**Background**
A university robotics team enters an autonomous humanoid in the teen-size class of a soccer league. It needs a two-legged robot that finds the ball, walks to it and kicks it with no outside control. Between matches the students use it for research and show it picking things up. They order one or two robots a year, and repair and reprogram them themselves. The maker is a small robotics workshop with printers, a lathe and a mill. Outside suppliers do moulding, casting, sheet metal, coating, circuit boards and catalogue parts.

**Goals**
- Walk at 0.2 m/s on flat carpet, in any direction and while turning.
- Stand on one foot and kick forwards and sideways.
- Crouch with the knees folded by at least 140 degrees.
- Look at least 80 degrees to each side and 60 degrees down, with a colour camera.
- Grip and carry 0.3 kg in each hand.
- Play for 10 minutes on a charge, and have its batteries changed in a 5-minute break.

**Constraints**
- Volume: two a year.
- Height, upright with straight knees: 0.8 to 1.2 m, as the class demands.
- Mass: at most 9.5 kg, so that one handler can lift it with one hand.
- Supply: 18.5 V nominal, from five-cell lithium packs that suit the team's chargers.
- Everything needed for play is on board.
- One switch cuts all drives and leaves the computer running.
- A fall from standing, forwards or backwards, must not break the camera, computer or batteries.
- Use is indoors and dry, in air up to 40 °C.
- Students must be able to replace any actuator with hand tools.

## Design

**What one foot has to carry**

The nominal mass is 7.2 kg, but my sum by link comes to about 8.3 kg: 3.9 kg of servos, 0.9 kg of packs and the rest structure, computer and wiring. I work the loads at 8.3 kg.

Standing on one foot is the hard case. The hips are 122 mm apart. Trunk, head and arms (4.8 kg) hang 61 mm from the standing hip and the free leg (1.7 kg) 122 mm from it: 4.8 × 9.81 × 0.061 + 1.7 × 9.81 × 0.122 = 4.9 N m. I allow 6 N m for the free leg swinging out.

With the knees slightly bent, the lower knee is 169 × sin 15° = 44 mm ahead of the ankle. On one foot that asks 7.5 × 9.81 × 0.044 = 3.2 N m.

**Twenty-eight equal problems**

At two robots a year I won't develop motors and gearboxes. A bus servo brings motor, reducer, encoder and driver in one case, and a student can swap it with a hex key. I take a third of stall torque as what it can hold continuously.

- Legs and waist, 16 servos: 10.4 N m stall, 3.5 N m held.
- Arms, 10 servos: 6.3 and 2.1 N m.
- Head, 2 servos: 2.7 and 0.9 N m.

The arm servo in the knee would save 29 g apiece, but 2.1 N m is under the 3.2 N m needed. Height follows from the same sum. At 1.2 m and 9.5 kg the knee would need 3.2 × 1.2 × 9.5/8.3 = 4.4 N m, more than the large servo holds. I stay near 1 m.

**A knee that folds past its own shin**

The thigh and shin are channels whose back edges lie 31 mm behind the joint axes. On a single knee axis those edges would meet at about 105 degrees, short of the 140 asked. So each knee has two servos in one block, with axes 58 mm apart and 80 degrees each: 160 degrees in all. With the ankle at its limit of 60 degrees, the hip needs 100 degrees to keep the trunk upright, and that is its range.

**Hips and ankles: two supports on a roll axis**

The roll servos stand behind the joint, with a spacer on the horn. In front, a pin turns in a 686 ball bearing, 72.5 mm from the horn's face. Spigots in reamed 8 mm eyes keep the two on one line.

The yaw joints have no room for a far support. Hung on the horn alone, the servo's own bearing would take the 6 N m of tilt. I put a crossed roller bearing, 30 × 41 × 5 mm, round the horn, in the 10 mm between the fixed sheet and the turning bracket. It is rated 34 N m static. The horn floats 0.3 mm on its splines, so the servo gives torque only. The waist yaw uses the same set.

**Folded sheet around the servos**

Tubes with milled joints would need a new fixture for nearly every piece. Laser-cut, folded sheet needs none, and its flanges land on the servos' own screw holes. Frames and forks are 2 mm, but 1.5 mm at the wrist and head; thigh, shin and torso are 1.5 mm. At full stall a thigh's ear, cut through its bolt circle, sees 10.4 N m / 365 mm³ = 28 MPa.

The alloy follows the folds. 6061-T6 needs an inside radius of three thicknesses, which suits the pelvis, the waist and shoulder forks and the leg channels. The short servo frames and tabbed panels have no room for that. They are 5052-H32, folded at one thickness, yielding at 190 MPa. Hubs, pins and spacers are turned, and the yaw housings milled and bored, because they carry bearing or spigot fits.

**Feet that don't sag on the toe**

A single 1.5 mm plate, standing on its toe, would bend 81 N × 73³ / (3 × 69,000 × 33.5) = 4.5 mm ahead of the ankle's front support. I stiffen it with a 5 mm ribbed frame and a cover plate, which leave 49 mm of toe free, with 1.4 mm of sag in that length. An upturned inner edge does the sideways kick. Those edges pass 16 mm apart when the legs hang straight. A 10 mm foam sole grips the carpet.

**Arms and head**

Each arm has shoulder pitch and roll, twist, elbow and grip. With the upper arm hanging and the forearm level, 0.3 kg acts 231 mm ahead of the shoulder. With the forearm's own weight that takes about 1.3 N m of the 2.1 held. Straight out, load and arm together take about 3.1 N m, which the shoulder gives for seconds only.

The head pans 90 degrees each way and tilts 70 down and 20 up. A foam pad stands 6 mm proud of the lens.

**Three packs that never meet**

With every servo at its held torque, each leg rail draws 18 A and the arms and head 10 A: 46 A in all. One pack plug is rated 30 A. So each of three 2.7 Ah packs feeds its own rail through its own fuse. Each servo has its own fuse and two supply wires, so no servo's plug carries another's current. The data pair runs with every feed. The red rocker opens all three rails, and the computer stays on.

The packs lie low in the torso and slide out backwards behind a padded guard. The computer sits on a shelf above, whose front edge folds down as a bulkhead ahead of the packs. Its fan should hold the heat sink at 40 °C + 12 W × 2.5 K/W = 70 °C.

Feeds run down behind the thighs and pass the knees in free loops. At the 140 degrees asked, thigh and shin leave about 25 mm for them at the thigh tie; at full fold only about 10 mm.

**Building and servicing it**

Servos are addressed and centred first, then built into ankle, knee, hip and elbow blocks on the bench. Each yaw bearing's hub centres its housing before the housing screws are tightened. Thigh and shin slide over horn and idler. The legs hang on the pelvis, the torso goes on the waist fork with the head already on it, and the arms and packs follow. The horns have no dowels, so every joint's zero is recorded at the end.

**Against the brief**

- Height: met, 1014 mm upright (0.8 to 1.2 m asked).
- Mass: met, 7.2 kg nominal and about 8.3 kg by my sum, of 9.5 allowed. The strap handle is rated 300 N against 81 N.
- Walking at 0.2 m/s: to be tested. Steps of 100 mm twice a second turn the hip 11 degrees in half a second, and the servos run at 420 degrees a second unloaded. But a hip is loaded half the time: 6 × √0.5 = 4.2 N m rms, over the 3.5 held, so the gait must sway the trunk over the standing foot.
- Kicking on one foot: to be tested. The 6 N m is over the 3.5 held and under the 10.4 peak, so the hip can give it for the time of a kick. To stand longer, the trunk must lean over that foot.
- Knee fold: met, 160 degrees. A deep crouch takes 3.35 × 9.81 × 0.146 = 4.8 N m a knee with the weight over the ankles, so it too is brief. The squeeze on the cables is to be tested.
- Head: met, 90 degrees to each side and 70 down, for 80 and 60.
- 0.3 kg a hand: met with the elbow bent, for seconds only at full reach. The thumb presses with 2.1 / 0.104 = 20 N on a 2.9 N load.
- Ten minutes of play: to be tested. It needs an average under 16 A on each leg rail; at 18 A a pack lasts 9 minutes, at the 25 A of hard walking 6.5. Above 16 A, packs and tray must grow.
- Battery change in 5 minutes: to be tested. It takes four screws and three plugs.
- Supply: met by the packs, 18.5 V nominal, but missed at the servos. Full packs give 21 V, above the servos' catalogue 18.5 V, and there is no regulator. Their maker must clear them for 21 V, or each rail needs a regulator, whose mass, room and losses have to be worked out. The team must confirm that its chargers fit.
- On-board equipment: met, with camera, computer, inertial unit and packs aboard.
- Drive switch: met. There are no brakes, so the robot sags when it is cut and the handler must hold it. At the bench and at shows a line from overhead to the strap must catch it. One rated 1 kN, with a snap hook and a length adjuster, must come in the robot's box, but isn't in the model yet; strap and guard have to be tested for the jerk.
- Falls: to be tested. Knees, lens, packs and back are padded. Toppling, the head can land at 5 m/s, and 6 mm of foam stops that at over 200 g: what camera and neck bear has to be worked out.
- Air at 40 °C: to be tested. The torso's own warming must be added to the heat sink's 70 °C.
- Servo replacement: met. All are held by screws. The knee servos also carry a glued pad and the ankle pitch servos a glued line socket, which must be glued to the new servo.
- Two a year: met. No piece that we make needs a mould or die of its own.

Two more points stay open. The servos' own sockets are rated 3 A, and one-foot stance and stall exceed that for moments. Held for long, that could burn a socket, and the 6.3 A fuses let 4.5 A pass without end: the sockets' rating is missed. Each leg and waist servo needs a time-lag fuse that carries no more than 3 A without end. A walk alone takes 2.9 A, so the fuse has to be found by trial. Whether it still passes a walk and a kick has to be tested. Shoulder pitch, arm twist and head pan hang on their horns alone. Held out sideways, an arm tilts the shoulder horn with about 3 N m: the servos' maker must clear that, or it needs a second bearing.

The model that follows doesn't yet have the new fuses or any regulator. Please release no robot before the fuses are proven. Before the first switch-on the line must be up, strap and guard proven on it with a dead weight, and the servos either cleared for 21 V or fed through regulators.

design.py (build123d, millimetres) builds the pieces and their assembly, and ends with product, the parts list, where each made piece names the folder of its shop programs. Part 1 of 4:

FILE: design.py
"""A teen-size soccer humanoid of folded aluminium on 28 bus servos. x is forward, y is the robot's left."""

import math
from collections import defaultdict, namedtuple
from contextlib import contextmanager

from build123d import *


# Sheet and fits. A fold has an inside radius of one thickness in 5052, and of three in 6061-T6.
THIN, THICK, HARD_BEND = 1.5, 2.0, 3
PLAY = 0.2  # between a fork or frame and what it straddles; the screws spring it shut
RUNNING = 0.1  # between the parts of a bought unit
CLEAR = {2: 2.2, 2.5: 2.7, 3: 3.6}  # clearance holes by screw size; M3 is coarse, as those screws cross several folds
PITCH = {2: 0.4, 2.5: 0.45, 3: 0.5}
CLINCH_HOLE = 4.2  # for self-clinching nuts and standoffs, M2.5 and M3
TAB, TAB_WIDTH, TAB_HOLE = 16, 14, 10  # a folded tab that carries a clinch nut
LEAD_IN = 0.3

# Bus servos. The body lies along +x from the output axis, the horn faces +z.
LEDGE = 3.5  # the mounting flanges lie this far under the two faces
DISC, DISC_GAP, DISC_CHAMFER = 3.0, 0.5, 0.5  # horn and idler: thickness, gap to the case, and the lead-in for a fork
CASE_SCREW, CASE_THREAD = 2.5, 6
PLUG_WIDTH, PLUG_THICK, PLUG_LENGTH, SOCKET_DEPTH = 12.4, 4.9, 8, 6  # four pins at 2.5 mm
SHAFT, SHAFT_DEPTH = 8, 8
IDLER_HUB, IDLER_LIP = 10, 12


class Servo(namedtuple("Servo", "name width length thick nose row stations end_row socket disc circle screw grams stall rpm")):
    """nose: axis to the near end; row, stations, end_row: the flange holes; socket: x and z of the bus socket in each side; disc, circle, screw: the horn's face."""

    tail = property(lambda s: s.length - s.nose)
    flange = property(lambda s: s.thick / 2 - LEDGE)
    face = property(lambda s: s.thick / 2 + DISC_GAP + DISC)
    end = property(lambda s: s.tail - 2.8)  # the two holes across the tail
    rim = property(lambda s: s.row - 3.6)  # a bracket may reach in this far from the sides
    end_rim = property(lambda s: s.end - 3.3)  # and this far from the tail


LARGE = Servo("Large", 40.2, 65.1, 46, 13, 17.3, (2, 24, 46), 11, (43, -5.5), 28, 22, 2.5, 154, 10.4, 70)  # EX-106+
MEDIUM = Servo("Medium", 40.2, 61.1, 41, 13, 17.3, (2, 24), 11, (43, -3), 28, 22, 2.5, 125, 6.3, 64)  # RX-64
SMALL = Servo("Small", 35.6, 50.6, 35.5, 11, 15, (0, 17, 34), 8.5, (33, 0), 22, 16, 2, 72, 2.7, 85)  # RX-28
HORN_EYE = 8  # the hole in the middle of a bolt circle; where a spigot enters it, it is reamed H7

# Side frames: sheet, axis to the back of the base, the base's middle along the servo, its two ends from there, and the stations it is screwed to.
Frame = namedtuple("Frame", "servo t depth middle ends stations")
LEG_FRAME = Frame(LARGE, THICK, 29, 13, (-23, 23), (2, 24))
ANKLE_FRAME = LEG_FRAME._replace(middle=35, stations=(24, 46))  # the same piece, one station further on
YOKE_FRAME = LEG_FRAME._replace(depth=24)
HIP_FRAME = Frame(LARGE, THICK, 29, 0, (-21, 35), (2, 24))
HEEL_FRAME = Frame(LARGE, THICK, 32.5, 13, (-23, 23), (2, 24))
WAIST_FRAME = Frame(LARGE, THICK, 36, 12, (-36, 24), (2, 24))
ELBOW_FRAME = Frame(MEDIUM, THICK, 28, 6, (-19, 29), (2, 24))
WRIST_FRAME = Frame(MEDIUM, THIN, 25, 26, (-30, 13), (2, 24))
CAMERA_FRAME = Frame(SMALL, THIN, 23, 25.5, (-14, 14), (17, 34))
SPARE_HOLE = 7  # the free holes beside a frame's screws

# Roll axes: a spacer on the horn behind, and a pin in a 686 ball bearing in front. Collar, spigots and pilot keep the two on one line
SPACER, SPACER_D, SPACER_BORE, SPACER_POCKET = 7, 30, 6, (16, 5)
SLIP, COLLAR, SPIGOT_LENGTH = 0.03, 1.5, 1.8
SPIGOT = HORN_EYE - SLIP
BEARING_BORE, BEARING_D, BEARING_WIDTH, BEARING_RACE = 6, 13, 5, (8.2, 8.6)
PIN_FLANGE, PIN_SHOULDER, PIN_SHOULDER_D, PIN_PRESS = 3, 2, 8, 0.004  # k5: only the inner ring is pressed on
HUB_LENGTH, HUB_LIP_D, HUB_RELIEF, HUB_SLIP = 8, 11, 0.5, 0.01  # H7: the hub slides over the outer ring by hand
HUB_HOLE, HUB_HOLE_CIRCLE = 5, 20.5  # lightening, between the tapped holes
PILOT_HEAD, PILOT_LENGTH, PILOT_BORE = (12, 1.2), 4, 4
ROLL_SERVO_X = -(LEG_FRAME.depth + SPACER + LARGE.face)
ROLL_FRONT = LEG_FRAME.depth + PIN_FLANGE + PIN_SHOULDER + HUB_LENGTH

# Yaw axes of hips and waist: a slim crossed roller bearing round the horn takes thrust and tilt both ways, 34 N m against 6 in use
# Its housing fills the band between frame and bracket. Heights are from the servo's middle.
# The horn has no centre screw and floats on its splines, so the servo gives torque only and the stack needs no shim.
YAW_BORE, YAW_D, YAW_WIDTH, YAW_RACE, YAW_EDGE = 30, 41, 5, (34.5, 35.3), 0.15
YAW_SLIP, YAW_NIP = 0.01, 0.1
YAW_DEPTH_BAND = 0.02  # plus or minus, on the hub's seat and on both pockets
YAW_LIP, YAW_SHOULDERS, YAW_GAP, HORN_FLOAT = 1, (33, 37.5), 0.5, 0.3
YAW_FEET = LARGE.flange + THICK
YAW_Z = LARGE.thick / 2 + YAW_GAP + YAW_LIP  # the underside of the rings
YAW_FACE = YAW_Z + YAW_WIDTH + THICK  # on the clamp disc, where the turning bracket lies
HOUSING_D, HOUSING_EAR, HOUSING_BAY, HOUSING_FILLET = 46, 3.5, 10, 6
HOUSING_NOSE, HOUSING_TAIL = (-16, 18.5), (LARGE.stations[1], LARGE.row)  # its screws: into clinch nuts beyond the servo's nose, and into the servo's flanges
HOUSING_SCREW, HOUSING_SINK = 14, (5, 1.6)  # their length, and the counterbores for their heads
SEAT_HEIGHT, SEAT_CHANNEL = 5.5, 28
SEAT_RELIEF, SEAT_POCKET = YAW_Z - YAW_LIP - YAW_FEET, YAW_FEET + SEAT_HEIGHT - YAW_Z
CAP_POCKET = YAW_WIDTH - SEAT_POCKET - YAW_NIP
CAP_HEIGHT = CAP_POCKET + YAW_LIP
YAW_COLLAR, YAW_COLLAR_DEPTH = LARGE.disc + 2 * SLIP, LARGE.face + HORN_FLOAT - YAW_Z + YAW_LIP
YAW_SEAT_LENGTH, YAW_SPIGOT = YAW_WIDTH - YAW_NIP, YAW_NIP + THICK + SPIGOT_LENGTH
CLAMP_EYE, HORN_SCREW = 8.5, 10

# Legs
HIP_Y = 61
HIP_DROP = PLAY / 2 + YAW_FACE + YOKE_FRAME.depth  # the yaw servo lies on its frames' lower flanges
THIGH, KNEE, SHIN = 206, 2 * LEG_FRAME.depth, 169
THIGH_WEB, SHIN_WEB = (34, 172), (23, 130)  # where the front web begins and ends
LEG_FRONT, LEG_DEPTH = 34, 65  # web to axis, and web to the flanges' back edge
LEG_EAR, LEG_EAR_INSET, LEG_TAPER, LEG_BLEND = 21, 5, 40, 60
KNEE_PAD, KNEE_PAD_THICK, KNEE_PAD_CORNER = (40, 45), 10, 6  # on each knee servo's tail, for falls

# Feet, about the ankle roll axis; y is toward the other foot
SOLE, DOUBLER = 10, 5
HEEL, TOE, FOOT_OUT, FOOT_IN, HEEL_CORNER, TOE_CORNER, TOE_POINT, TOE_ARC = -108, 124, -72, 47, 8, 4, 22, 150
FOOT = [(HEEL, FOOT_OUT, HEEL_CORNER), (TOE, FOOT_OUT, TOE_CORNER), (TOE + TOE_POINT, (FOOT_OUT + FOOT_IN) / 2, TOE_ARC), (TOE, FOOT_IN, TOE_CORNER), (HEEL, FOOT_IN, HEEL_CORNER)]
KICK_ENDS, KICK_HEIGHT = (-60, 88), 30
DOUBLER_X, DOUBLER_Y, DOUBLER_CORNER, DOUBLER_RIM, COVER_INSET = (-91, 87), (-58, 44), 12, 4.5, 2.5
DOUBLER_RIBS, DOUBLER_BOSS, DOUBLER_HOLE = (-42, 40), 6, 4
FOOT_SCREWS = [(x, y) for x in (-81, -2, 77) for y in (-48, 34)]
SOLE_HOLE, FOOT_RIM, FOOT_BOSS = 10, 8, 7.5  # the foot plate reaches this far under the doubler, and this far round each screw
EAR_WIDTH, EAR_FOOT, EAR_R, EAR_SCREWS = 36, 21, 16, [(13, -10), (13, 10)]
ANKLE_Z = SOLE + THIN + DOUBLER + THIN + HEEL_FRAME.depth

# Pelvis, about the hip roll axes
PELVIS_TOP, PELVIS_HALF, PELVIS_BEND = 64, 57, HARD_BEND * THICK
PELVIS_BACK = ROLL_SERVO_X - LARGE.flange
LOBE, LOBE_NECK, ARCH_HALF, ARCH_Z = 15, 22, 26, 10
APRON_SLOTS, APRON_SLOT = [(-20, 26), (-20, 34), (-20, 42)], (12, 3.5)
APRON_VEE, APRON_VEE_WIDTH = [(1, 23), (14, 49), (29, 23)], 4
BACK_WALL_HALF, PELVIS_SLOT_Z, PELVIS_SLOT = 84, 44, (52, 12)
PELVIS_WINDOW_X, PELVIS_WINDOW_Y = (-64, -20), (28, 47)  # the top stays whole in front, where the trunk bends it most
WAIST_X = -3
WAIST_SERVO_Z = PELVIS_TOP - THICK - LARGE.flange

# Forks: the servo between the ears, the one whose horn it stands on, sheet, bend radius, half the base's length, the axis from the horn's face, ear radius.
Fork = namedtuple("Fork", "servo on t r half offset height ear")
WAIST_FORK = Fork(LARGE, LARGE, THICK, HARD_BEND * THICK, 18, 33, 40, 17)
SHOULDER_FORK = Fork(MEDIUM, MEDIUM, THICK, HARD_BEND * THICK, 17, 28, 43, 16)
HEAD_FORK, HEAD_LIP = Fork(SMALL, SMALL, THIN, THIN, 12, 0, 28, 11.5), 8

# Torso, about the waist pitch axis
FLOOR_Z, FLOOR_HALF, VEE_ANGLE = WAIST_FRAME.depth, 22, 48
TORSO_HALF, TORSO_TOP, TORSO_X = 91, 207, (-62, 32)
VEE_TOP = FLOOR_Z + (TORSO_HALF - FLOOR_HALF) * math.tan(math.radians(VEE_ANGLE))
TORSO_CHAMFER, TOP_FLANGE, TORSO_BEND = 17, 26, HARD_BEND * THIN
VEE_WINDOWS, VEE_WINDOW, VEE_WINDOW_UP = (-41, -14, 13), (20, 48), 69
RELIEF_X, RELIEF_UP, RELIEF_ARM, RELIEF_BUNDLE = -56.5, 33, 13, 14  # the tie that holds each side's feeds: its screw on the slope
GUSSET_X, GUSSET_Y, GUSSET_UP, GUSSET_FOOT, GUSSET_WAIST = (-29, 0), 10, 34, 18, (12, 20)  # their screws in the floor and on the slopes; half the foot; the dip in the web
WAIST_SCREWS = [(x, s * GUSSET_Y) for x in GUSSET_X for s in (-1, 1)]  # through gussets and floor into the waist frame
WALL = TORSO_HALF - THIN  # the inside of the side walls
PANEL_HALF = WALL - 2 * THIN  # where a panel's side tabs begin to fold
SHOULDER_X, SHOULDER_Z = -21, 172
CHEST_X, CHEST_TOP, CHEST_HALF = 34, 202, 89
CHEST_EDGE = [(0, 13, 2.5), (42, 53, 60), (77, 95, 60), (PANEL_HALF, 113)]
CHEST_SLOTS, CHEST_SLOT_HEIGHT, CHEST_SLOT_SLANT = [(76, 138), (68, 154), (59, 171)], 7, 6
CHEST_NOTCH, CHEST_TOP_TAB, CHEST_SIDE_TAB = (22, 189), 42, 123
BACK_X, BACK_TOP, BACK_TABS, BACK_FOOT, BACK_CREST = -64, 188, (147, 177), 14, (59, 206)
DECK_X, DECK_HALF, DECK_SCREWS = (-45, 30), 78, [(x, y) for x in (-35, 22) for y in (-71, 71)]
PACK_LENGTH, PACK_WIDTH, PACK_HEIGHT, PACKS, PACK_FRONT = 102, 34, 41, 3, 19
LINER, LINER_PAD, HEADROOM = 2, (72, 100), 2.5  # foam between the packs and the metal, and the room above them
STRIP, LINER_STRIP = 3, (72, 8)  # narrow foam that the packs squeeze
PULL_TAB, PULL_TAB_THICK, PULL_TAB_FREE = (42, 20), 0.5, 18  # taped under each pack's end
SLIP_SHEET, SLIP_SHEET_THICK = (PACK_LENGTH - 2, PACK_HEIGHT - 2), 0.25  # taped to both sides of each pack, to part it from the next and let it slide
PACK_PITCH = PACK_WIDTH + 2 * SLIP_SHEET_THICK
TRAY_Z, TRAY_X, TRAY_TABS, TRAY_BACK = 74.5, (-59, 17), (-52, 10), -66
PACK_Z, PACK_BACK, PACK_YS = TRAY_Z + THIN + LINER, PACK_FRONT - PACK_LENGTH, [(i - (PACKS - 1) / 2) * PACK_PITCH for i in range(PACKS)]
TRAY_TOP = PACK_Z + PACK_HEIGHT + HEADROOM
TRAY_HALF = PACKS * PACK_PITCH / 2 + LINER
BULKHEAD_X, BULKHEAD_HALF, BULKHEAD_Z = PACK_FRONT + LINER, 51, TRAY_Z + 2 * THIN + 0.5  # its inner face, half its width and its lower edge
TRAY_LIP, BULKHEAD_PAD = 13, (98, 38)  # the tray's lip stands in front of the bulkhead's foot; foam over the packs' whole ends
INSULATOR, INSULATOR_THICK = (50, 14), 0.5  # film on the bulkhead, behind the lowest LEDs' leads
SHELF_X, SHELF_HALF, SHELF_SCREWS = (-59, BULKHEAD_X - THIN), 67, [(x, y) for x in TRAY_TABS for y in (-62, 62)]
STANDOFF, BOARD, BOARD_CORNER, VOLTS, FULL_VOLTS = 6, 1.6, 3, 18.5, 21
COMPUTER_X, COMPUTER, COMPUTER_HOLES = -19, (72, 100), [(x, y) for x in (-31, 31) for y in (-45, 45)]  # Pico-ITX
PORT_X, PORT_HEIGHT, PORT_DEPTH, PLUG_GRIP = -29, 13, 9, 20
PORT_PLUGS = {"DC plug": ((5.5,), (9,)), "Network plug": ((8, 11.7), (10, 14)), "USB plug": ((4.5, 12), (8, 16))}  # nose and grip of a 5.5 mm barrel, RJ45 and USB-A
PORTS = [(piece, 19 * i - 28.5) for i, piece in enumerate(("DC plug", "Network plug", "USB plug", "USB plug"))]
COMPUTER_HEADERS, HEADER_HEIGHT = [(-14, 43), (22, -42), (22, 42)], 6  # buttons, serial line and fan
SINK_X, SINK, SINK_BOSS = 6, (48, 62, 18), 6
FAN, FAN_THICK, FAN_PITCH, FAN_HOLE, FAN_BORE, FAN_HUB, FAN_ARM, FAN_BLADES = 40, 10, 32, 3.5, 37.4, 21, 2, 7  # it blows down into the sink
FAN_HOLES = [(x * FAN_PITCH / 2, y * FAN_PITCH / 2) for x in (-1, 1) for y in (-1, 1)]
IMU_X, IMU, IMU_HOLES = 19, (26, 36), [(0, -13), (0, 13)]
MODULE, MODULE_X, MODULE_Y, MODULE_HOLES = (44, 20, 12), -8, 53, [(-12, 0), (12, 0)]  # converter and bus adapter, under the deck

# Power board, seen from behind
POWER_Z, POWER, POWER_HOLES = 152, (104, 62), [(s * x, y) for s in (-1, 1) for x, y in ((47, 25.5), (9, -24))]
PIN_PITCH, CONNECTOR_THICK, CONNECTOR_MOUTH, CONNECTOR_LENGTH = 3, 7.4, 10.4, 18
EDGE_X, EDGE_Y, INNER_Y = POWER[0] / 2 - CONNECTOR_MOUTH, POWER[1] / 2 - CONNECTOR_MOUTH, 25
Connector = namedtuple("Connector", "columns at way")  # at: the middle of its two rows of pins; way: where its leads leave, over an edge or into the torso
CONNECTORS = {"left leg": Connector(9, (-EDGE_X, -13.5), (-1, 0, 0)), "right leg": Connector(9, (EDGE_X, -13.5), (1, 0, 0)),
              "left elbow": Connector(3, (-EDGE_X, 11), (-1, 0, 0)), "right elbow": Connector(3, (EDGE_X, 11), (1, 0, 0)), "head": Connector(3, (13, EDGE_Y), (0, 1, 0)),
              "left arm": Connector(4, (-30, INNER_Y), (0, 0, -1)), "right arm": Connector(4, (30, INNER_Y), (0, 0, -1)), "torso": Connector(6, (-7, INNER_Y), (0, 0, -1))}
CONNECTOR_WINDOW, PEG, PEG_AHEAD, PEG_INSET = (82, 15), 3, 5.8, 2.15
PACK_SOCKETS, PACK_SOCKET, PACK_LEAD_HEIGHT = [(18 * (i - 1), -21) for i in range(PACKS)], (8.2, 15.6, 28), 24.5  # XT60, with its plug and side-entry cap
PACK_LOOP, PACK_LOOP_SWINGS = [(0, 0), (0, -3.6), (-8, -13.8), (5.6, -27.4)], (45, 45, -45)  # a pack lead's corners, forward and up from its cap, and how far each loop is turned to the left
PACK_PIN, PACK_POLES, TEST_PAD, TEST_HOLE = 4.5, 7.2, (-7.2, -14.4), 2

# The switches, in a row above the guard, by their y
SWITCH_Z, SWITCHES, SWITCH_CUT = 196, {"Servo switch": -46, "Main switch": 46}, (19.2, 13)
BUTTONS, BUTTON_THREAD = (12, 26), 7
NETWORK_Y, NETWORK_CUT, NETWORK_DEPTH = -25, (16.4, 14.7), 22

# Back guard over the power board and the packs' ends
GUARD_X, GUARD_HALF, GUARD_Z, GUARD_ROOF = -104, 60, (74, 165), 26  # the roof slopes at 45 degrees
GUARD_FEET, GUARD_NOTCH = [(92, 120), (174, 191)], 20  # the feeds leave between the feet, through a notch this deep
GUARD_SCREWS = [(s * (GUARD_HALF + TAB_HOLE - THIN), sum(foot) / 2) for s in (-1, 1) for foot in GUARD_FEET]
GUARD_VENTS, GUARD_VENT = [(y, z) for y in (-21, 21) for z in range(108, 157, 12)], (36, 8)
BACK_PAD, BACK_PAD_THICK, BACK_PAD_Z = (80, 18), 10, 118
PACK_BLOCK, PACK_BLOCK_THICK = (18, 96), 20
HANDLE_Y, HANDLE_WIDTH, HANDLE_RISE, HANDLE_END, HANDLE_UP = 48, 16, 24, 8, 14

GROMMET_AT = (19.5, 166)  # where an arm's loom leaves the side wall
GROMMET_HOLE, GROMMET_BORE, GROMMET_D, GROMMET_LIP, GROMMET_BARB = 18, 14, 22, 2, 0.6  # a bus plug passes the bore
TIE_BUNDLE, SLEEVE_WALL, SLEEVE_LENGTH = 10.6, 1.2, 13
BRANCH_AT = (-42, 0, -34.5)  # the sleeve behind each knee
HIP_BRANCH_AT = (-65, 26, 14)  # the sleeve beside each hip roll servo
LINE_SOCKET, LINE_SOCKET_Z = (5.6, 15, 20), 4  # XT30 with two signal pins, on the back of each ankle pitch servo

# Emblem: 20 LEDs as (y, z) on the chest
LED_HOLE, LED_PITCH, LED_LEAD_HOLE = 5.2, 2.54, 0.9
LED_APEX, LED_SLANT, LED_STEP, LED_STAGGER = (3, 162), 26, 4.3, 5.4
LED_SHORT_LEG, LED_SHORT_SLANT, LED_SHORT_STEP, LED_BAR = (10, 143), 24, 7, [(-4.5, 127.5), (2.5, 128.5)]
ALUMINIUM_SPACER_D = 6  # outer diameter
ALUMINIUM_SPACER_BORE = 3.2  # plain bore, or the thread's major diameter
ALUMINIUM_SPACER_L = 4  # length
ALUMINIUM_SPACER_EDGE = 0.2  # edge break outside
ALUMINIUM_SPACER_LEAD = 0.15  # chamfer of the bore
STUD, STUD_LENGTH = 3, 10  # the board stands on four flush clinch studs, with spacers and nuts
SMALL_SOCKET = 7  # the height of a JST XH socket
EMBLEM_X = CHEST_X - THIN - ALUMINIUM_SPACER_L - BOARD
EMBLEM_Z, EMBLEM, EMBLEM_HOLES, EMBLEM_SOCKET = 141, (68, 74), [(x, y) for x in (-29, 29) for y in (-32, 32)], (-16, 28)
LEDS = [
    *[tuple(Vector(LED_APEX) + Vector((i % 2 - 0.5) * LED_STAGGER, -i * LED_STEP).rotate(Axis.Z, -LED_SLANT))[:2] for i in range(13)],
    *LED_BAR,
    *[tuple(Vector(LED_SHORT_LEG) + Vector(0, -i * LED_SHORT_STEP).rotate(Axis.Z, LED_SHORT_SLANT))[:2] for i in range(5)],
]

# Neck and head
NECK_X, NECK_HEIGHT, NECK_LENGTH, NECK_FOOT, NECK_TOP_HOLE, NECK_FOOT_HOLE = 5, 14, 37, 17, 6.2, 10
NECK_STATIONS = SMALL.stations[1:]
NECK_SCREWS = [(NECK_X - x, s * (SMALL.row + NECK_TOP_HOLE + NECK_FOOT_HOLE)) for x in NECK_STATIONS for s in (-1, 1)]
PAN_Z = TORSO_TOP + THIN + NECK_HEIGHT + SMALL.flange
CAMERA, CAMERA_HOLES, LENS, LENS_LENGTH = (28, 32, 8), [(x, y) for x in (-9, 9) for y in (-8, 8)], 12, 4
CAMERA_BOOT, CAMERA_BOOT_X = (4, 1.5), 5  # its lead leaves at the left side, far from the fork at any tilt
LENS_PAD, LENS_PAD_HOLE, LENS_PAD_SCREW = 10, 16, 4.5  # foam round the lens, for falls

# Arms
UPPER_ARM, ARM_HALF, ARM_TOP = 127, 24, 19  # roll axis to the twist servo's flange; half width; the plate's upper edge
ARM_SLOTS, ARM_SLOT_WIDTH = [(58, 32), (72, 30), (86, 22), (99, 14)], 6
ARM_HOLES, ARM_HOLE = [(x, y) for x in (90, 100, 110) for y in (-18, 18)], 4
TWIST_X = sum(MEDIUM.stations) / 2
ELBOW_DROP = MEDIUM.face + ELBOW_FRAME.depth
GRIP_X, GRIP_Z = 102, 112  # the grip axis from the elbow, with the forearm raised
WRIST_Z = GRIP_Z - WRIST_FRAME.depth
WRIST_X, WRIST_DEPTH = (47, 88), 25
FOREARM_EAR, EAR_HOLE, EAR_HOLE_CIRCLE = 17, 2, 28.5
FOREARM_BACK = [(22, -10, 40), (64, 0, 25), (81, 15, 12), (70, 38, 1), (82, 41, 2)]
FOREARM_FRONT = [(47, 76, 10), (53, 57, 1), (42, 53, 2), (39, 30, 8), (21, 20, 30)]
FOREARM_WINDOWS = [[(60, 75), (69, 45), (78, 47)], [(48, 46), (67, 23), (58, 48)], [(42, 20), (60, 12), (50, 28)]]
FOREARM_HOLES, WRIST_SCREWS = [(32, 17), (54, 6)], [(64, 79), (77, 68)]
WRIST_HOLES, WRIST_CABLE_HOLE = [(x, y) for x in (-6, 6) for y in (-9, 9)], 9
PALM_BACK, PALM_FLANGE = 58, 19  # the palm's back from the grip axis; half the length of its flanges
PALM_EDGE = [(26, 23, 4), (55, 32, 30), (84, 43, 10)]
PRONG_ROOT, PRONG_LENGTH, PRONG_Y, PRONG_ANGLE, PALM_CROTCH = 92, 58, (21, 43), 8, 72
PRONG_HOLES, PRONG_HOLE = (26, 37, 48), 2.5
PALM_SLOTS, PALM_SLOT = [(54, 15, 50), (73, 24, 50)], (20, 4)  # x, y, angle
BRACE_SCREWS = [(33, -8), (33, 8)]
THUMB_BACK, THUMB_ROOT, THUMB_EAR, THUMB_WAIST = 38, (2, 46), 15, (60, 18)
THUMB_BAR, THUMB_HALF = (96, 112), 43
THUMB_SLOTS, THUMB_SLOT = [(80, 0, 0), (82, 14, 26)], (22, 4.5)
FINGER_ROOT, FINGER_LENGTH, FINGER_HALF, FINGER_ANGLE = 116, 66, (13, 8), 27
PAD = 1.5

HIP_ROLL, HIP_PITCH, UPPER_KNEE, LOWER_KNEE = 2, 19, 19, 15
ANKLE_PITCH = UPPER_KNEE + LOWER_KNEE - HIP_PITCH
WAIST_PITCH, HEAD_PAN = 3, -47
SHOULDER_PITCH, SHOULDER_ROLL, ARM_TWIST, ELBOW = (-9, -3), (18, 19), (5, 1), (139, 140)
FOREARM_RAISED = 138  # the elbow angle at which the forearm's sizes are given
THUMB_SHUT = 33  # the thumb's lean toward the palm


# Features that many pieces share

Hub = namedtuple("Hub", "x y r")  # a corner of an outline that wraps round this circle


def belt(rings):
    """The straight runs of a belt round (centre, radius) rings; a ring with a positive radius lies on its left."""
    runs = []
    for (p, r), (q, s) in zip(rings, rings[1:] + rings):
        heading = math.atan2((q - p).Y, (q - p).X) + math.asin((r - s) / (q - p).length)
        right = Vector(math.sin(heading), -math.cos(heading))
        runs.append((p + right * r, q + right * s))
    return runs


def outline(*corners, mode=Mode.ADD):
    """A face through corners (x, y), (x, y, fillet radius) or Hub."""
    points = [Vector(c[0], c[1]) for c in corners]
    sense = math.copysign(1, sum(p.cross(q).Z for p, q in zip(points, points[1:] + points)))
    rings = [(p, sense * c.r if isinstance(c, Hub) else 0) for p, c in zip(points, corners)]
    ways = [(end - start).normalized() for start, end in belt(rings)]
    for i, c in enumerate(corners):
        if len(c) > 2 and c[2] and not isinstance(c, Hub):
            a, b = ways[i - 1], ways[i]
            rings[i] = (points[i] + (b - a).normalized() * (2 * c[2] / (a + b).length), math.copysign(c[2], a.cross(b).Z))
    runs = belt(rings)
    with BuildLine() as edge:
        for (start, end), (following, _) in zip(runs, runs[1:] + runs):
            Line(start, end)
            if (following - end).length > 1e-6:
                TangentArc(end, following, tangent=end - start)
    make_face(edge.edges(), mode=mode)


def both_sides(*half, about="x"):
    """Half of a symmetric outline, and its mirror image about that axis on the way back."""
    across = 1 if about == "x" else 0
    flipped = [(Hub._make if isinstance(c, Hub) else tuple)(-v if i == across else v for i, v in enumerate(c)) for c in half if c[across]]
    return [*half, *flipped[::-1]]


def panel(xs, ys, r=0, mode=Mode.ADD):
    """A rectangle between two x and two y, with corners of radius r."""
    outline((xs[0], ys[0], r), (xs[1], ys[0], r), (xs[1], ys[1], r), (xs[0], ys[1], r), mode=mode)


def half_section(*corners):
    """The face to revolve for a turned piece, through corners (diameter, z) or (diameter, z, chamfer)."""
    points = [Vector(d / 2, z) for d, z, *_ in corners]
    edge = []
    for corner, before, here, after in zip(corners, points[-1:] + points, points, points[1:] + points):
        edge += [here + (p - here).normalized() * corner[2] for p in (before, after)] if len(corner) > 2 else [here]
    outline(*[(p.X, p.Y) for p in edge])


def holes(d, spots):
    with Locations(*spots):
        Circle(d / 2, mode=Mode.SUBTRACT)


def slots(size, spots, angle=0):
    with Locations(*spots):
        SlotOverall(*size, rotation=angle, mode=Mode.SUBTRACT)


def circle_spots(servo, count=8, at=(0, 0)):
    return [(at[0] + servo.circle / 2 * math.cos(2 * math.pi * i / count), at[1] + servo.circle / 2 * math.sin(2 * math.pi * i / count)) for i in range(count)]


def bolt_circle(servo, at=(0, 0), within=math.inf):
    """The holes that match a servo's horn or idler, as far as they lie within that distance of the x axis."""
    holes(CLEAR[servo.screw], [(x, y) for x, y in circle_spots(servo, at=at) if abs(y) + CLEAR[servo.screw] / 2 < within])
    holes(HORN_EYE, [at])


def flange_spots(servo, stations, ends=False):
    return [(x, s * servo.row) for x in stations for s in (-1, 1)] + [(servo.end, s * servo.end_row) for s in (-1, 1) if ends]


def servo_window(servo, stations, ends=True):
    """The opening for a servo's raised face and horn in the wall that carries it, and the holes for its flanges."""
    with Locations(((servo.end_rim - servo.nose - 0.5) / 2, 0)):
        RectangleRounded(servo.end_rim + servo.nose + 0.5, 2 * servo.rim, 2, mode=Mode.SUBTRACT)
    holes(servo.disc + 1, [(0, 0)])
    holes(CLEAR[CASE_SCREW], flange_spots(servo, stations, ends))


def fold(wall, a, b, angle, t, r=None):
    """The bend along a wall's edge from a to b, with the wall on the left; a positive angle folds toward the wall's +z.
    Gives the plane of the next wall: its origin is the middle of the bend's far edge, and y points away from the bend."""
    a, b, r = wall.from_local_coords(a), wall.from_local_coords(b), r or t
    middle, along = (a + b) / 2, (b - a).normalized()
    hinge = Axis(middle + wall.z_dir * (t + r if angle > 0 else -r), along * -math.copysign(1, angle))
    with BuildSketch(Plane(middle + wall.z_dir * (t / 2), x_dir=along, z_dir=along.cross(wall.z_dir))) as section:
        Rectangle((b - a).length, t)
    revolve(section.sketch, hinge, abs(angle))
    turn = Axis((0, 0, 0), hinge.direction)
    return Plane(hinge.position + (middle - hinge.position).rotate(turn, abs(angle)), x_dir=-along, z_dir=wall.z_dir.rotate(turn, abs(angle)))


def fold_sides(xs, half, t, r=None):
    """Folds the flange that stands at y = -half onto the base, and mirrors both into a channel."""
    r = r or t
    fold(Plane.XY, (xs[0], r - half), (xs[1], r - half), 90, t, r)
    mirror(about=Plane.XZ)


def tab(wall, a, b, angle=90, hole=CLINCH_HOLE, along=(0,)):
    """A folded tab of thin sheet with its holes."""
    half = math.dist(a, b) / 2
    with BuildSketch(fold(wall, a, b, angle, THIN)) as face:
        outline((-half, 0), (half, 0), (half, TAB - 2 * THIN, 2), (-half, TAB - 2 * THIN, 2))
        holes(hole, [(x, TAB_HOLE - 2 * THIN) for x in along])
    extrude(face.sketch, THIN)


def frame_flanges(frame, spare=False, clinched=()):
    """The two flanges by which a side frame holds its servo. clinched: holes for clinch nuts, along the servo and out from its middle."""
    servo, t, (x0, x1) = frame.servo, frame.t, frame.ends
    half, top = servo.flange + PLAY / 2, frame.depth - servo.rim
    first, last = (x - frame.middle for x in frame.stations)
    with BuildSketch(Plane.XZ.offset(half)) as flange:
        outline((x0, 2 * t), (x1, 2 * t), (x1, top, 2.5), (x0, top, 2.5))
        holes(CLEAR[CASE_SCREW], [(x, frame.depth - servo.row) for x in (first, last, *((first - SPARE_HOLE, last + SPARE_HOLE) if spare else ()))])
        for x, y in clinched:
            holes(CLINCH_HOLE, [(x - frame.middle, frame.depth - y)])
    extrude(flange.sketch, t)
    fold_sides(frame.ends, half, t)
    return half - t


def side_frame(frame, spots=None, d=None, clinched=()):
    """A short channel on one side of a servo, with a horn's bolt circle or other holes in its base."""
    with BuildPart() as part:
        half = frame_flanges(frame, spots is None, clinched)
        with BuildSketch():
            panel(frame.ends, (-half, half))
            if spots:
                holes(d, spots)
            else:
                bolt_circle(frame.servo, within=half - 2 * frame.t)
        extrude(amount=frame.t)
    return part.part


def fork(size):
    """A channel that stands on one servo's horn and takes the next between its ears."""
    half, axis = size.servo.face + PLAY / 2, (size.offset, size.height)
    with BuildPart() as part:
        with BuildSketch(Plane.XZ.offset(half)):
            outline((-size.half, size.t + size.r), (size.half, size.t + size.r), Hub(*axis, size.ear))
            bolt_circle(size.servo, axis)
        extrude(amount=size.t)
        fold_sides((-size.half, size.half), half, size.t, size.r)
        with BuildSketch():
            Rectangle(2 * size.half, 2 * (half - size.r))
            bolt_circle(size.on)
        extrude(amount=size.t)
    return part.part


def leg_channel(length, web):
    """A channel with its web forward and a tapered ear at each end of both flanges."""
    half, r = LARGE.face + PLAY / 2, HARD_BEND * THIN
    with BuildPart() as part:
        with BuildSketch(Plane.XZ.offset(half)):
            outline((web[0], THIN + r), (web[1], THIN + r), Hub(length - LEG_EAR_INSET, LEG_FRONT, LEG_EAR),
                    (length - LEG_TAPER, LEG_DEPTH, LEG_BLEND), (LEG_TAPER, LEG_DEPTH, LEG_BLEND), Hub(LEG_EAR_INSET, LEG_FRONT, LEG_EAR))
            for x in (0, length):
                bolt_circle(LARGE, (x, LEG_FRONT))
        extrude(amount=THIN)
        fold_sides(web, half, THIN, r)
        with BuildSketch():
            panel(web, (r - half, half - r))
        extrude(amount=THIN)
    return part.part


# Feet and legs

def make_sole():
    with BuildPart() as part:
        with BuildSketch():
            outline(*FOOT)
            holes(SOLE_HOLE, FOOT_SCREWS)
        extrude(amount=SOLE)
    return part.part


def foot_plate(left):
    with BuildPart() as part:
        with BuildSketch():
            outline(*FOOT)
            for xs in doubler_bays():  # lightening under the doubler
                panel(xs, (DOUBLER_Y[0] + FOOT_RIM, DOUBLER_Y[1] - FOOT_RIM), 6, mode=Mode.SUBTRACT)
            with Locations(*FOOT_SCREWS):
                Circle(FOOT_BOSS)
            holes(CLEAR[3], FOOT_SCREWS)
        extrude(amount=THIN)
        r = HARD_BEND * THIN
        half, top = (KICK_ENDS[1] - KICK_ENDS[0]) / 2, KICK_HEIGHT - THIN - r
        with BuildSketch(fold(Plane.XY, (KICK_ENDS[1], FOOT_IN), (KICK_ENDS[0], FOOT_IN), 90, THIN, r)):  # the flange that kicks sideways
            outline((-half, 0), (half, 0), (half, top, 3), (-half, top, 3))
        extrude(amount=THIN)
        if left:
            mirror(about=Plane.XZ, mode=Mode.REPLACE)
    return part.part


def make_right_foot_plate():
    return foot_plate(left=False)


def make_left_foot_plate():
    return foot_plate(left=True)


def doubler_bays():
    ribs = [DOUBLER_X[0] + DOUBLER_RIM / 2, *DOUBLER_RIBS, DOUBLER_X[1] - DOUBLER_RIM / 2]
    return [(a + DOUBLER_RIM / 2, b - DOUBLER_RIM / 2) for a, b in zip(ribs, ribs[1:])]


def make_doubler_frame():
    with BuildPart() as part:
        with BuildSketch():
            panel(DOUBLER_X, DOUBLER_Y, DOUBLER_CORNER)
            for xs in doubler_bays():
                panel(xs, (DOUBLER_Y[0] + DOUBLER_RIM, DOUBLER_Y[1] - DOUBLER_RIM), DOUBLER_CORNER - DOUBLER_RIM, mode=Mode.SUBTRACT)
            with Locations(*FOOT_SCREWS):
                Rectangle(2 * DOUBLER_BOSS, 2 * DOUBLER_BOSS)
            holes(DOUBLER_HOLE, FOOT_SCREWS)
        extrude(amount=DOUBLER)
    return part.part


def heel_spots():
    return circle_spots(LARGE, 4, (ROLL_SERVO_X, -HEEL_FRAME.middle))


def make_doubler_plate():
    with BuildPart() as part:
        with BuildSketch():
            panel(*[(a + COVER_INSET, b - COVER_INSET) for a, b in (DOUBLER_X, DOUBLER_Y)], DOUBLER_CORNER - COVER_INSET)
            holes(CLINCH_HOLE, FOOT_SCREWS + heel_spots() + [(ROLL_FRONT + x, y) for x, y in EAR_SCREWS])
            panel((-32, 30), (-30, 22), 6, mode=Mode.SUBTRACT)  # room under the ankle servo
        extrude(amount=THIN)
    return part.part


def make_ankle_ear():
    half, axis = EAR_WIDTH / 2, (0, HEEL_FRAME.depth)
    with BuildPart() as part:
        with BuildSketch():
            outline((2 * THICK, -half), (EAR_FOOT, -half, 3), (EAR_FOOT, half, 3), (2 * THICK, half))
            holes(CLEAR[3], EAR_SCREWS)
        extrude(amount=THICK)
        fold(Plane.XY, (2 * THICK, half), (2 * THICK, -half), 90, THICK)
        with BuildSketch(Plane.YZ):
            outline((-half, 2 * THICK), (half, 2 * THICK), Hub(*axis, EAR_R))
            bolt_circle(LARGE, axis)
        extrude(amount=THICK)
    return part.part


def make_leg_frame():
    return side_frame(LEG_FRAME)


def make_yoke_frame():
    return side_frame(YOKE_FRAME)


def make_hip_frame():
    return side_frame(HIP_FRAME, clinched=[HOUSING_NOSE])


def make_heel_frame():
    return side_frame(HEEL_FRAME)


def make_thigh():
    return leg_channel(THIGH, THIGH_WEB)


def make_shin():
    return leg_channel(SHIN, SHIN_WEB)


def make_knee_pad():
    with BuildPart() as part:
        with BuildSketch():
            RectangleRounded(*KNEE_PAD, KNEE_PAD_CORNER)
        extrude(amount=KNEE_PAD_THICK)
    return part.part


def make_horn_spacer():
    """The horn's face is z = 0: the collar goes over its rim, the spigot into the frame."""
    collar, (pocket, depth), top = LARGE.disc + SLIP, SPACER_POCKET, SPACER + SPIGOT_LENGTH
    with BuildPart() as part:
        with BuildSketch(Plane.XZ):
            half_section((collar, 0), (collar, -COLLAR, LEAD_IN), (SPACER_D, -COLLAR, LEAD_IN), (SPACER_D, SPACER, LEAD_IN), (SPIGOT, SPACER), (SPIGOT, top, LEAD_IN),
                         (SPACER_BORE, top), (SPACER_BORE, depth), (pocket, depth), (pocket, 0))
        revolve(axis=Axis.Z)
        with Locations(*circle_spots(LARGE)):
            Hole(CLEAR[LARGE.screw] / 2)
    return part.part


def make_roll_pin():
    shoulder, journal = PIN_FLANGE + PIN_SHOULDER, BEARING_BORE + PIN_PRESS  # the journal is k5 for a 686 bearing
    with BuildPart() as part:
        with BuildSketch(Plane.XZ):
            half_section((0, -SPIGOT_LENGTH), (SPIGOT, -SPIGOT_LENGTH, LEAD_IN), (SPIGOT, 0), (LARGE.disc, 0, LEAD_IN), (LARGE.disc, PIN_FLANGE, LEAD_IN), (PIN_SHOULDER_D, PIN_FLANGE),
                         (PIN_SHOULDER_D, shoulder), (journal, shoulder), (journal, shoulder + BEARING_WIDTH, LEAD_IN), (0, shoulder + BEARING_WIDTH))
        revolve(axis=Axis.Z)
        with Locations(*circle_spots(LARGE, 4)):
            Hole(LARGE.screw / 2)
    return part.part


def between_screws(d, count):
    """Spots on a circle, half way between that many screws of a horn's bolt circle."""
    return [tuple(Vector(d / 2, 0).rotate(Axis.Z, 360 * (i + 0.5) / count))[:2] for i in range(count)]


def make_bearing_hub():
    seat, relief = BEARING_D + HUB_SLIP, BEARING_WIDTH + HUB_RELIEF  # the seat is H7 for a 686 bearing
    with BuildPart() as part:
        with BuildSketch(Plane.XZ):
            half_section((seat, 0, LEAD_IN), (LARGE.disc, 0, LEAD_IN), (LARGE.disc, HUB_LENGTH, LEAD_IN), (HORN_EYE, HUB_LENGTH), (HORN_EYE, relief),
                         (HUB_LIP_D, relief), (HUB_LIP_D, BEARING_WIDTH), (seat, BEARING_WIDTH))
        revolve(axis=Axis.Z)
        with Locations(*circle_spots(LARGE, 4)):
            Hole(LARGE.screw / 2)
        with Locations(*between_screws(HUB_HOLE_CIRCLE, 4)):
            Hole(HUB_HOLE / 2)
    return part.part


def make_hub_pilot():
    """Goes in from the front, through the pelvis or the ankle ear, and centres the bearing hub on it; its head bears on z = 0."""
    head, top = PILOT_HEAD
    with BuildPart() as part:
        with BuildSketch(Plane.XZ):
            half_section((PILOT_BORE, -PILOT_LENGTH), (SPIGOT, -PILOT_LENGTH, LEAD_IN), (SPIGOT, 0), (head, 0), (head, top, LEAD_IN), (PILOT_BORE, top))
        revolve(axis=Axis.Z)
    return part.part


def housing_spots():
    return both_sides(HOUSING_NOSE, HOUSING_TAIL)


def housing_half(height, pocket):
    """One half of a yaw bearing's housing, with its split face on z = 0 and the rest below. The pocket is H7 for a 30 x 41 x 5 bearing."""
    ring, seat = Hub(0, 0, HOUSING_D / 2), YAW_D + YAW_SLIP
    nose, other_nose, tail, other_tail = (Hub(x, s * y, HOUSING_EAR) for x, y in (HOUSING_NOSE, HOUSING_TAIL) for s in (1, -1))
    with BuildSketch() as face:
        outline(ring, nose, ring, tail, *[(ring.r, s * HOUSING_BAY, HOUSING_FILLET) for s in (1, -1)], other_tail, ring, other_nose)
        holes(YAW_SHOULDERS[1], [(0, 0)])
        holes(CLEAR[CASE_SCREW], housing_spots())
    extrude(face.sketch, height, dir=(0, 0, -1))
    with BuildSketch(Plane.XZ) as bore:
        half_section((0, 0), (0, -pocket), (seat, -pocket), (seat, -LEAD_IN), (seat + 2 * LEAD_IN, 0))
    revolve(bore.sketch, Axis.Z, mode=Mode.SUBTRACT)


def make_bearing_seat():
    """Stands on the sheet beside the servo, and bridges the servo's raised face and two screw heads."""
    with BuildPart() as part:
        housing_half(SEAT_HEIGHT, SEAT_POCKET)
        with BuildSketch(Plane.XY.offset(-SEAT_HEIGHT)):
            Circle(YAW_D / 2)
            Rectangle(2 * HOUSING_D, SEAT_CHANNEL)
        extrude(amount=SEAT_RELIEF, mode=Mode.SUBTRACT)
    return part.part


def make_bearing_cap():
    """Clamps the outer ring; its screws are sunk under the turning bracket."""
    with BuildPart() as part:
        housing_half(CAP_HEIGHT, CAP_POCKET)
        with BuildSketch(Plane.XY.offset(-CAP_HEIGHT)):
            with Locations(*housing_spots()):
                Circle(HOUSING_SINK[0] / 2)
        extrude(amount=HOUSING_SINK[1], mode=Mode.SUBTRACT)
    return part.part


def make_yaw_hub():
    """The inner ring stands on its lip at z = 0. The collar goes over the horn, the spigot through the clamp disc into the bracket."""
    lip, seat, web, top = YAW_SHOULDERS[0], YAW_BORE - YAW_SLIP, YAW_COLLAR_DEPTH - YAW_LIP, YAW_SEAT_LENGTH + YAW_SPIGOT  # the seat is g6 for a 30 x 41 x 5 bearing
    with BuildPart() as part:
        with BuildSketch(Plane.XZ):
            half_section((YAW_COLLAR, web), (YAW_COLLAR, -YAW_LIP, LEAD_IN), (lip, -YAW_LIP, LEAD_IN), (lip, 0), (seat, 0), (seat, YAW_SEAT_LENGTH, LEAD_IN),
                         (SPIGOT, YAW_SEAT_LENGTH), (SPIGOT, top, LEAD_IN), (SPACER_BORE, top), (SPACER_BORE, web))
        revolve(axis=Axis.Z)
        with Locations(*circle_spots(LARGE)):
            Hole(CLEAR[LARGE.screw] / 2)
    return part.part


def make_clamp_disc():
    """Presses the inner ring onto the hub's lip."""
    with BuildPart() as part:
        with BuildSketch():
            Circle(YAW_SHOULDERS[0] / 2)
            holes(CLAMP_EYE, [(0, 0)])
            holes(CLEAR[LARGE.screw], circle_spots(LARGE))
        extrude(amount=THICK)
    return part.part


# Pelvis and waist

def make_pelvis():
    """Drawn lying on its top: z runs down the two walls, and y is the robot's right."""
    corner = PELVIS_BEND + THICK
    back, front = PELVIS_BACK + PELVIS_BEND, ROLL_FRONT + PLAY / 2 - PELVIS_BEND
    upright = lambda x: Plane((x, 0, PELVIS_TOP), x_dir=(0, -1, 0), z_dir=(1, 0, 0))  # the robot's y and z on a wall
    with BuildPart() as part:
        with BuildSketch():
            panel((back, front), (-PELVIS_HALF, PELVIS_HALF))
            with Locations(Pos(WAIST_X, 0) * Rot(0, 0, 180)):
                servo_window(LARGE, LARGE.stations, ends=False)
                holes(CLINCH_HOLE, both_sides(HOUSING_NOSE))
            for s in (-1, 1):
                panel(PELVIS_WINDOW_X, sorted(s * y for y in PELVIS_WINDOW_Y), 6, mode=Mode.SUBTRACT)
        extrude(amount=THICK)
        fold(Plane.XY, (front, -PELVIS_HALF), (front, PELVIS_HALF), 90, THICK, PELVIS_BEND)
        fold(Plane.XY, (back, PELVIS_HALF), (back, -PELVIS_HALF), 90, THICK, PELVIS_BEND)
        with BuildSketch(upright(front + PELVIS_BEND)):  # the apron
            outline(*both_sides((PELVIS_HALF, PELVIS_TOP - corner), (PELVIS_HALF, LOBE_NECK, 8), Hub(HIP_Y, 0, LOBE), (ARCH_HALF, ARCH_Z, 4), about="y"))
            for s in (-1, 1):
                bolt_circle(LARGE, (s * HIP_Y, 0))
            slots(APRON_SLOT, APRON_SLOTS)
            for a, b in zip(APRON_VEE, APRON_VEE[1:]):
                SlotCenterPoint(((a[0] + b[0]) / 2, (a[1] + b[1]) / 2), b, APRON_VEE_WIDTH, mode=Mode.SUBTRACT)
        extrude(amount=THICK)
        with BuildSketch(upright(back - corner)):  # the wall for the hip roll servos
            low, high = LARGE.stations[0] - 6, PELVIS_TOP - corner
            outline(*both_sides((PELVIS_HALF, high), (PELVIS_HALF, high - 2, 0.9), (BACK_WALL_HALF, high - 2, 4), (BACK_WALL_HALF, low, 3),
                                (HIP_Y + LARGE.rim, low, 2), (HIP_Y + LARGE.rim, LARGE.end_rim, 1), (HIP_Y - LARGE.rim, LARGE.end_rim, 1), (HIP_Y - LARGE.rim, low, 2),
                                (2 * HIP_Y - BACK_WALL_HALF, low, 3), (ARCH_HALF, high - 24, 8), about="y"))
            holes(CLEAR[CASE_SCREW], [(s * HIP_Y + y, x) for s in (-1, 1) for x, y in flange_spots(LARGE, LARGE.stations[:2], ends=True)])
            slots(PELVIS_SLOT, [(0, PELVIS_SLOT_Z)])
        extrude(amount=THICK)
    return part.part


def make_waist_fork():
    return fork(WAIST_FORK)


def waist_frame_spots():
    return [(-x - WAIST_FRAME.middle, y) for x, y in WAIST_SCREWS]


def make_waist_frame():
    return side_frame(WAIST_FRAME, waist_frame_spots(), CLINCH_HOLE)


# Torso

def side_screws():
    """(x, z) of the screws in each side wall: chest plate, battery tray, back plate."""
    return [(CHEST_X - TAB_HOLE, CHEST_SIDE_TAB)], [(x, TRAY_TOP - THIN + TAB_HOLE) for x in TRAY_TABS], [(BACK_X + TAB_HOLE, z) for z in BACK_TABS]

def make_torso_shell():
    """One strip: floor, two slopes behind the shield's edges, two side walls and the flanges under the deck."""
    (x0, x1), middle, corner = TORSO_X, sum(TORSO_X) / 2, THIN + TORSO_BEND
    first, second = (corner * math.tan(math.radians(a / 2)) for a in (VEE_ANGLE, 90 - VEE_ANGLE))
    slope = (TORSO_HALF - FLOOR_HALF) / math.cos(math.radians(VEE_ANGLE)) - first - second
    side, top = Plane((0, -TORSO_HALF, -FLOOR_Z), x_dir=(-1, 0, 0), z_dir=(0, 1, 0)), TORSO_TOP - corner
    with BuildPart() as part:
        wall = fold(Plane.XY, (x0, first - FLOOR_HALF), (x1, first - FLOOR_HALF), VEE_ANGLE, THIN, TORSO_BEND)
        with BuildSketch(wall):
            panel((middle - x1, middle - x0), (0, slope))
            with Locations(*[(middle - x, VEE_WINDOW_UP - first) for x in VEE_WINDOWS]):
                RectangleRounded(*VEE_WINDOW, 6, mode=Mode.SUBTRACT)
            holes(CLINCH_HOLE, [(middle - RELIEF_X, RELIEF_UP - first)])
            holes(CLEAR[3], [(middle - x, GUSSET_UP - first) for x in GUSSET_X])
        extrude(amount=THIN)
        fold(wall, (middle - x0, slope), (middle - x1, slope), 90 - VEE_ANGLE, THIN, TORSO_BEND)
        with BuildSketch(side):  # seen from inside: its x runs backward
            outline((-x1, VEE_TOP + second), (-x0, VEE_TOP + second), (-x0, BACK_TOP - 1, 3), (-x0 - TORSO_CHAMFER, top), (-x1, top))
            holes(CLEAR[3], [(-x, z) for spots in side_screws() for x, z in spots])
            with Locations(Pos(-SHOULDER_X, SHOULDER_Z) * Rot(0, 0, -90)):
                servo_window(MEDIUM, MEDIUM.stations)
            holes(GROMMET_HOLE, [(-GROMMET_AT[0], GROMMET_AT[1])])
        extrude(amount=THIN)
        half = (x1 - x0 - TORSO_CHAMFER) / 2
        with BuildSketch(fold(side, (-x0 - TORSO_CHAMFER, top), (-x1, top), 90, THIN, TORSO_BEND)):
            outline((-half, 0), (half, 0), (half, TOP_FLANGE - corner, 3), (-half, TOP_FLANGE - corner, 3))
            holes(CLINCH_HOLE, [(x1 - half - x, TORSO_HALF - corner + y) for x, y in DECK_SCREWS if y < 0])
        extrude(amount=THIN)
        mirror(about=Plane.XZ)
        with BuildSketch():
            panel(TORSO_X, (first - FLOOR_HALF, FLOOR_HALF - first))
            holes(CLEAR[2.5], WAIST_SCREWS)
            holes(CLINCH_HOLE, [(IMU_X + x, y) for x, y in IMU_HOLES])
            holes(CLEAR[3], [(BACK_X + TAB_HOLE, 0)])
        extrude(amount=THIN)
    return part.part


def make_floor_gusset():
    """A web across the bottom of the shell, which takes the sideways moment from the slopes to the waist screws. x is across, y is up from the shell's underside."""
    low, high = (tuple(Vector(FLOOR_HALF, 0) + Vector(GUSSET_UP + k * TAB_WIDTH / 2, 3 * THIN).rotate(Axis.Z, VEE_ANGLE))[:2] for k in (-1, 1))
    with BuildPart() as part:
        with BuildSketch():
            outline(*both_sides((GUSSET_FOOT, 3 * THIN), low, high, (high[0] - TAB_WIDTH, high[1], 6), (*GUSSET_WAIST, 10), about="y"))
        extrude(amount=THIN)
        tab(Plane.XY, low, high)
        mirror(about=Plane.YZ)
        tab(Plane.XY, (-GUSSET_FOOT, 3 * THIN), (GUSSET_FOOT, 3 * THIN), hole=CLEAR[2.5], along=(-GUSSET_Y, GUSSET_Y))
    return part.part


def make_chest_plate():
    """Drawn lying on its face: x is the robot's right, y is up."""
    vents = [c for y, z in CHEST_SLOTS for c in ((CHEST_HALF if z > CHEST_SLOTS[0][1] else PANEL_HALF, z, 1), (y, z, 0.5), (y + CHEST_SLOT_SLANT, z + CHEST_SLOT_HEIGHT, 1), (CHEST_HALF, z + CHEST_SLOT_HEIGHT, 1))]
    inner, outer, top = CHEST_TOP_TAB - TAB_WIDTH / 2, CHEST_TOP_TAB + TAB_WIDTH / 2, TORSO_TOP - 2 * THIN
    with BuildPart() as part:
        with BuildSketch():
            outline(*both_sides(*CHEST_EDGE, *vents, (CHEST_HALF, CHEST_TOP, 2), (outer, CHEST_TOP, 0.9), (outer, top), (inner, top), (inner, CHEST_TOP - 2), (*CHEST_NOTCH, 2), about="y"))
            holes(LED_HOLE, [(-y, z) for y, z in LEDS])
            holes(STUD, [(x, EMBLEM_Z + z) for x, z in EMBLEM_HOLES])
        extrude(amount=THIN)
        low, high = CHEST_SIDE_TAB - TAB_WIDTH / 2 + 1, CHEST_SIDE_TAB + TAB_WIDTH / 2 - 1
        for a, b in (((outer, top), (inner, top)), ((-inner, top), (-outer, top)), ((PANEL_HALF, low), (PANEL_HALF, high)), ((-PANEL_HALF, high), (-PANEL_HALF, low))):
            tab(Plane.XY, a, b)
    return part.part


def module_spots():
    return [(MODULE_X + x, s * MODULE_Y + y) for s in (-1, 1) for x, y in MODULE_HOLES]


def make_back_plate():
    """Drawn lying on its face: x is the robot's left, y is up."""
    foot, window = FLOOR_Z + 3 * THIN, TRAY_HALF + THIN + 0.5
    with BuildPart() as part:
        with BuildSketch():
            outline(*both_sides((FLOOR_HALF + 3, foot, 4), (40, 57, 8), (62, 70, 8), (PANEL_HALF, VEE_TOP - 12, 10), (PANEL_HALF, BACK_TOP, 2), (*BACK_CREST, 4), about="y"))
            panel((-window, window), (TRAY_Z - 0.5, TRAY_TOP + 0.5), 0.8, mode=Mode.SUBTRACT)
            slots((48, 16), [(0, TRAY_Z - 16)])
            slots((84, 26), [(0, POWER_Z - 2)])  # air for the computer
            slots((48, 16), [(s * 69, POWER_Z - 9) for s in (-1, 1)], 90)
            with Locations((0, POWER_Z + INNER_Y + 1)):
                RectangleRounded(*CONNECTOR_WINDOW, 2, mode=Mode.SUBTRACT)
            holes(CLINCH_HOLE, GUARD_SCREWS + [(y, POWER_Z + z) for y, z in POWER_HOLES])
            holes(BUTTON_THREAD + 0.2, [(y, SWITCH_Z) for y in BUTTONS])
            for y, cut in (*((y, SWITCH_CUT) for y in SWITCHES.values()), (NETWORK_Y, NETWORK_CUT)):
                with Locations((y, SWITCH_Z)):
                    Rectangle(*cut, mode=Mode.SUBTRACT)
        extrude(amount=THIN)
        for z in BACK_TABS:
            for s in (-1, 1):
                tab(Plane.XY, (s * PANEL_HALF, z - s * TAB_WIDTH / 2), (s * PANEL_HALF, z + s * TAB_WIDTH / 2))
        tab(Plane.XY, (-BACK_FOOT, foot), (BACK_FOOT, foot))
    return part.part


def make_deck():
    with BuildPart() as part:
        with BuildSketch():
            panel(DECK_X, (-DECK_HALF, DECK_HALF), 4)
            holes(CLEAR[3], DECK_SCREWS + module_spots() + [(CHEST_X - TAB_HOLE, s * CHEST_TOP_TAB) for s in (-1, 1)])
            holes(CLINCH_HOLE, NECK_SCREWS)
            slots((40, 30), [(-19, 0)])  # air for the computer
            slots((60, 14), [(16, 0)], 90)
        extrude(amount=THIN)
    return part.part


def make_battery_tray():
    """A channel for the three packs, whose two wings tie the side walls together."""
    height, xs = TRAY_TOP - TRAY_Z, (TRAY_BACK, BULKHEAD_X)
    side, middle, half = Plane.XZ.offset(TRAY_HALF), sum(TRAY_X) / 2, (TRAY_X[1] - TRAY_X[0]) / 2
    reach = PANEL_HALF - TRAY_HALF - 2 * THIN
    with BuildPart() as part:
        with BuildSketch(side):
            top = height - 2 * THIN
            outline((xs[0], 2 * THIN), (xs[1], 2 * THIN), (xs[1], top - 4), (TRAY_X[1], top), (TRAY_X[0], top), (xs[0], top - 14, 3))
            slots((66, 26), [(middle, height / 2 + 2)])
        extrude(amount=THIN)
        wing = fold(side, (TRAY_X[1], top), (TRAY_X[0], top), 90, THIN)
        with BuildSketch(wing):
            panel((-half, half), (0, reach))
            holes(CLINCH_HOLE, [(x - middle, -y - TRAY_HALF - 2 * THIN) for x, y in SHELF_SCREWS if y < 0])
            slots((44, 20), [(0, reach / 2 + 1)])
        extrude(amount=THIN)
        for x in TRAY_TABS:
            tab(wing, (x - middle + TAB_WIDTH / 2, reach), (x - middle - TAB_WIDTH / 2, reach), -90)
        fold_sides(xs, TRAY_HALF, THIN)
        with BuildSketch():
            panel(xs, (THIN - TRAY_HALF, TRAY_HALF - THIN))
            slots((70, 22), [(sum(xs) / 2, y) for y in PACK_YS])
        extrude(amount=THIN)
        stop, top = TRAY_HALF - 8, TRAY_LIP - 2 * THIN
        with BuildSketch(fold(Plane.XY, (xs[1], -stop), (xs[1], stop), 90, THIN)):
            outline((-stop, 0), (stop, 0), (stop, top, 3), (-stop, top, 3))
        extrude(amount=THIN)
    return part.part


def make_computer_shelf():
    """Its front folds down over the packs' whole ends as a bulkhead, whose foot stands behind the tray's lip."""
    (x0, x1), drop = SHELF_X, TRAY_TOP - THIN - BULKHEAD_Z
    with BuildPart() as part:
        with BuildSketch():
            outline(*both_sides((x0, SHELF_HALF, 4), (x1 - 2, SHELF_HALF, 4), (x1 - 2, BULKHEAD_HALF, 0.9), (x1, BULKHEAD_HALF)))
            holes(CLEAR[3], SHELF_SCREWS)
            holes(CLINCH_HOLE, [(COMPUTER_X + x, y) for x, y in COMPUTER_HOLES])
            slots((62, 22), [(sum(TRAY_X) / 2, s * PACK_PITCH / 2) for s in (-1, 1)])
            slots((46, 20), [(sum(TRAY_X) / 2, s * 51) for s in (-1, 1)])
        extrude(amount=THIN)
        with BuildSketch(fold(Plane.XY, (x1, -BULKHEAD_HALF), (x1, BULKHEAD_HALF), -90, THIN)):
            outline((-BULKHEAD_HALF, 0), (BULKHEAD_HALF, 0), (BULKHEAD_HALF, drop, 3), (-BULKHEAD_HALF, drop, 3))
        extrude(amount=THIN)
    return part.part


def liner(size, t):
    with BuildPart() as part:
        with BuildSketch():
            RectangleRounded(*size, 2)
        extrude(amount=t)
    return part.part


def make_pack_pad():
    return liner(LINER_PAD, LINER)


def make_bulkhead_pad():
    return liner(BULKHEAD_PAD, LINER)


def make_insulator():
    return liner(INSULATOR, INSULATOR_THICK)


def make_pack_strip():
    return liner(LINER_STRIP, STRIP)


def make_pack_block():
    return liner(PACK_BLOCK, PACK_BLOCK_THICK)


def make_back_pad():
    return liner(BACK_PAD, BACK_PAD_THICK)


def make_slip_sheet():
    return liner(SLIP_SHEET, SLIP_SHEET_THICK)


def make_pull_tab():
    """x runs forward from the pack's end."""
    with BuildPart() as part:
        with BuildSketch():
            outline(*both_sides((-PULL_TAB_FREE, PULL_TAB[1] / 2, 6), (PULL_TAB[0] - PULL_TAB_FREE, PULL_TAB[1] / 2, 2)))
        extrude(amount=PULL_TAB_THICK)
    return part.part
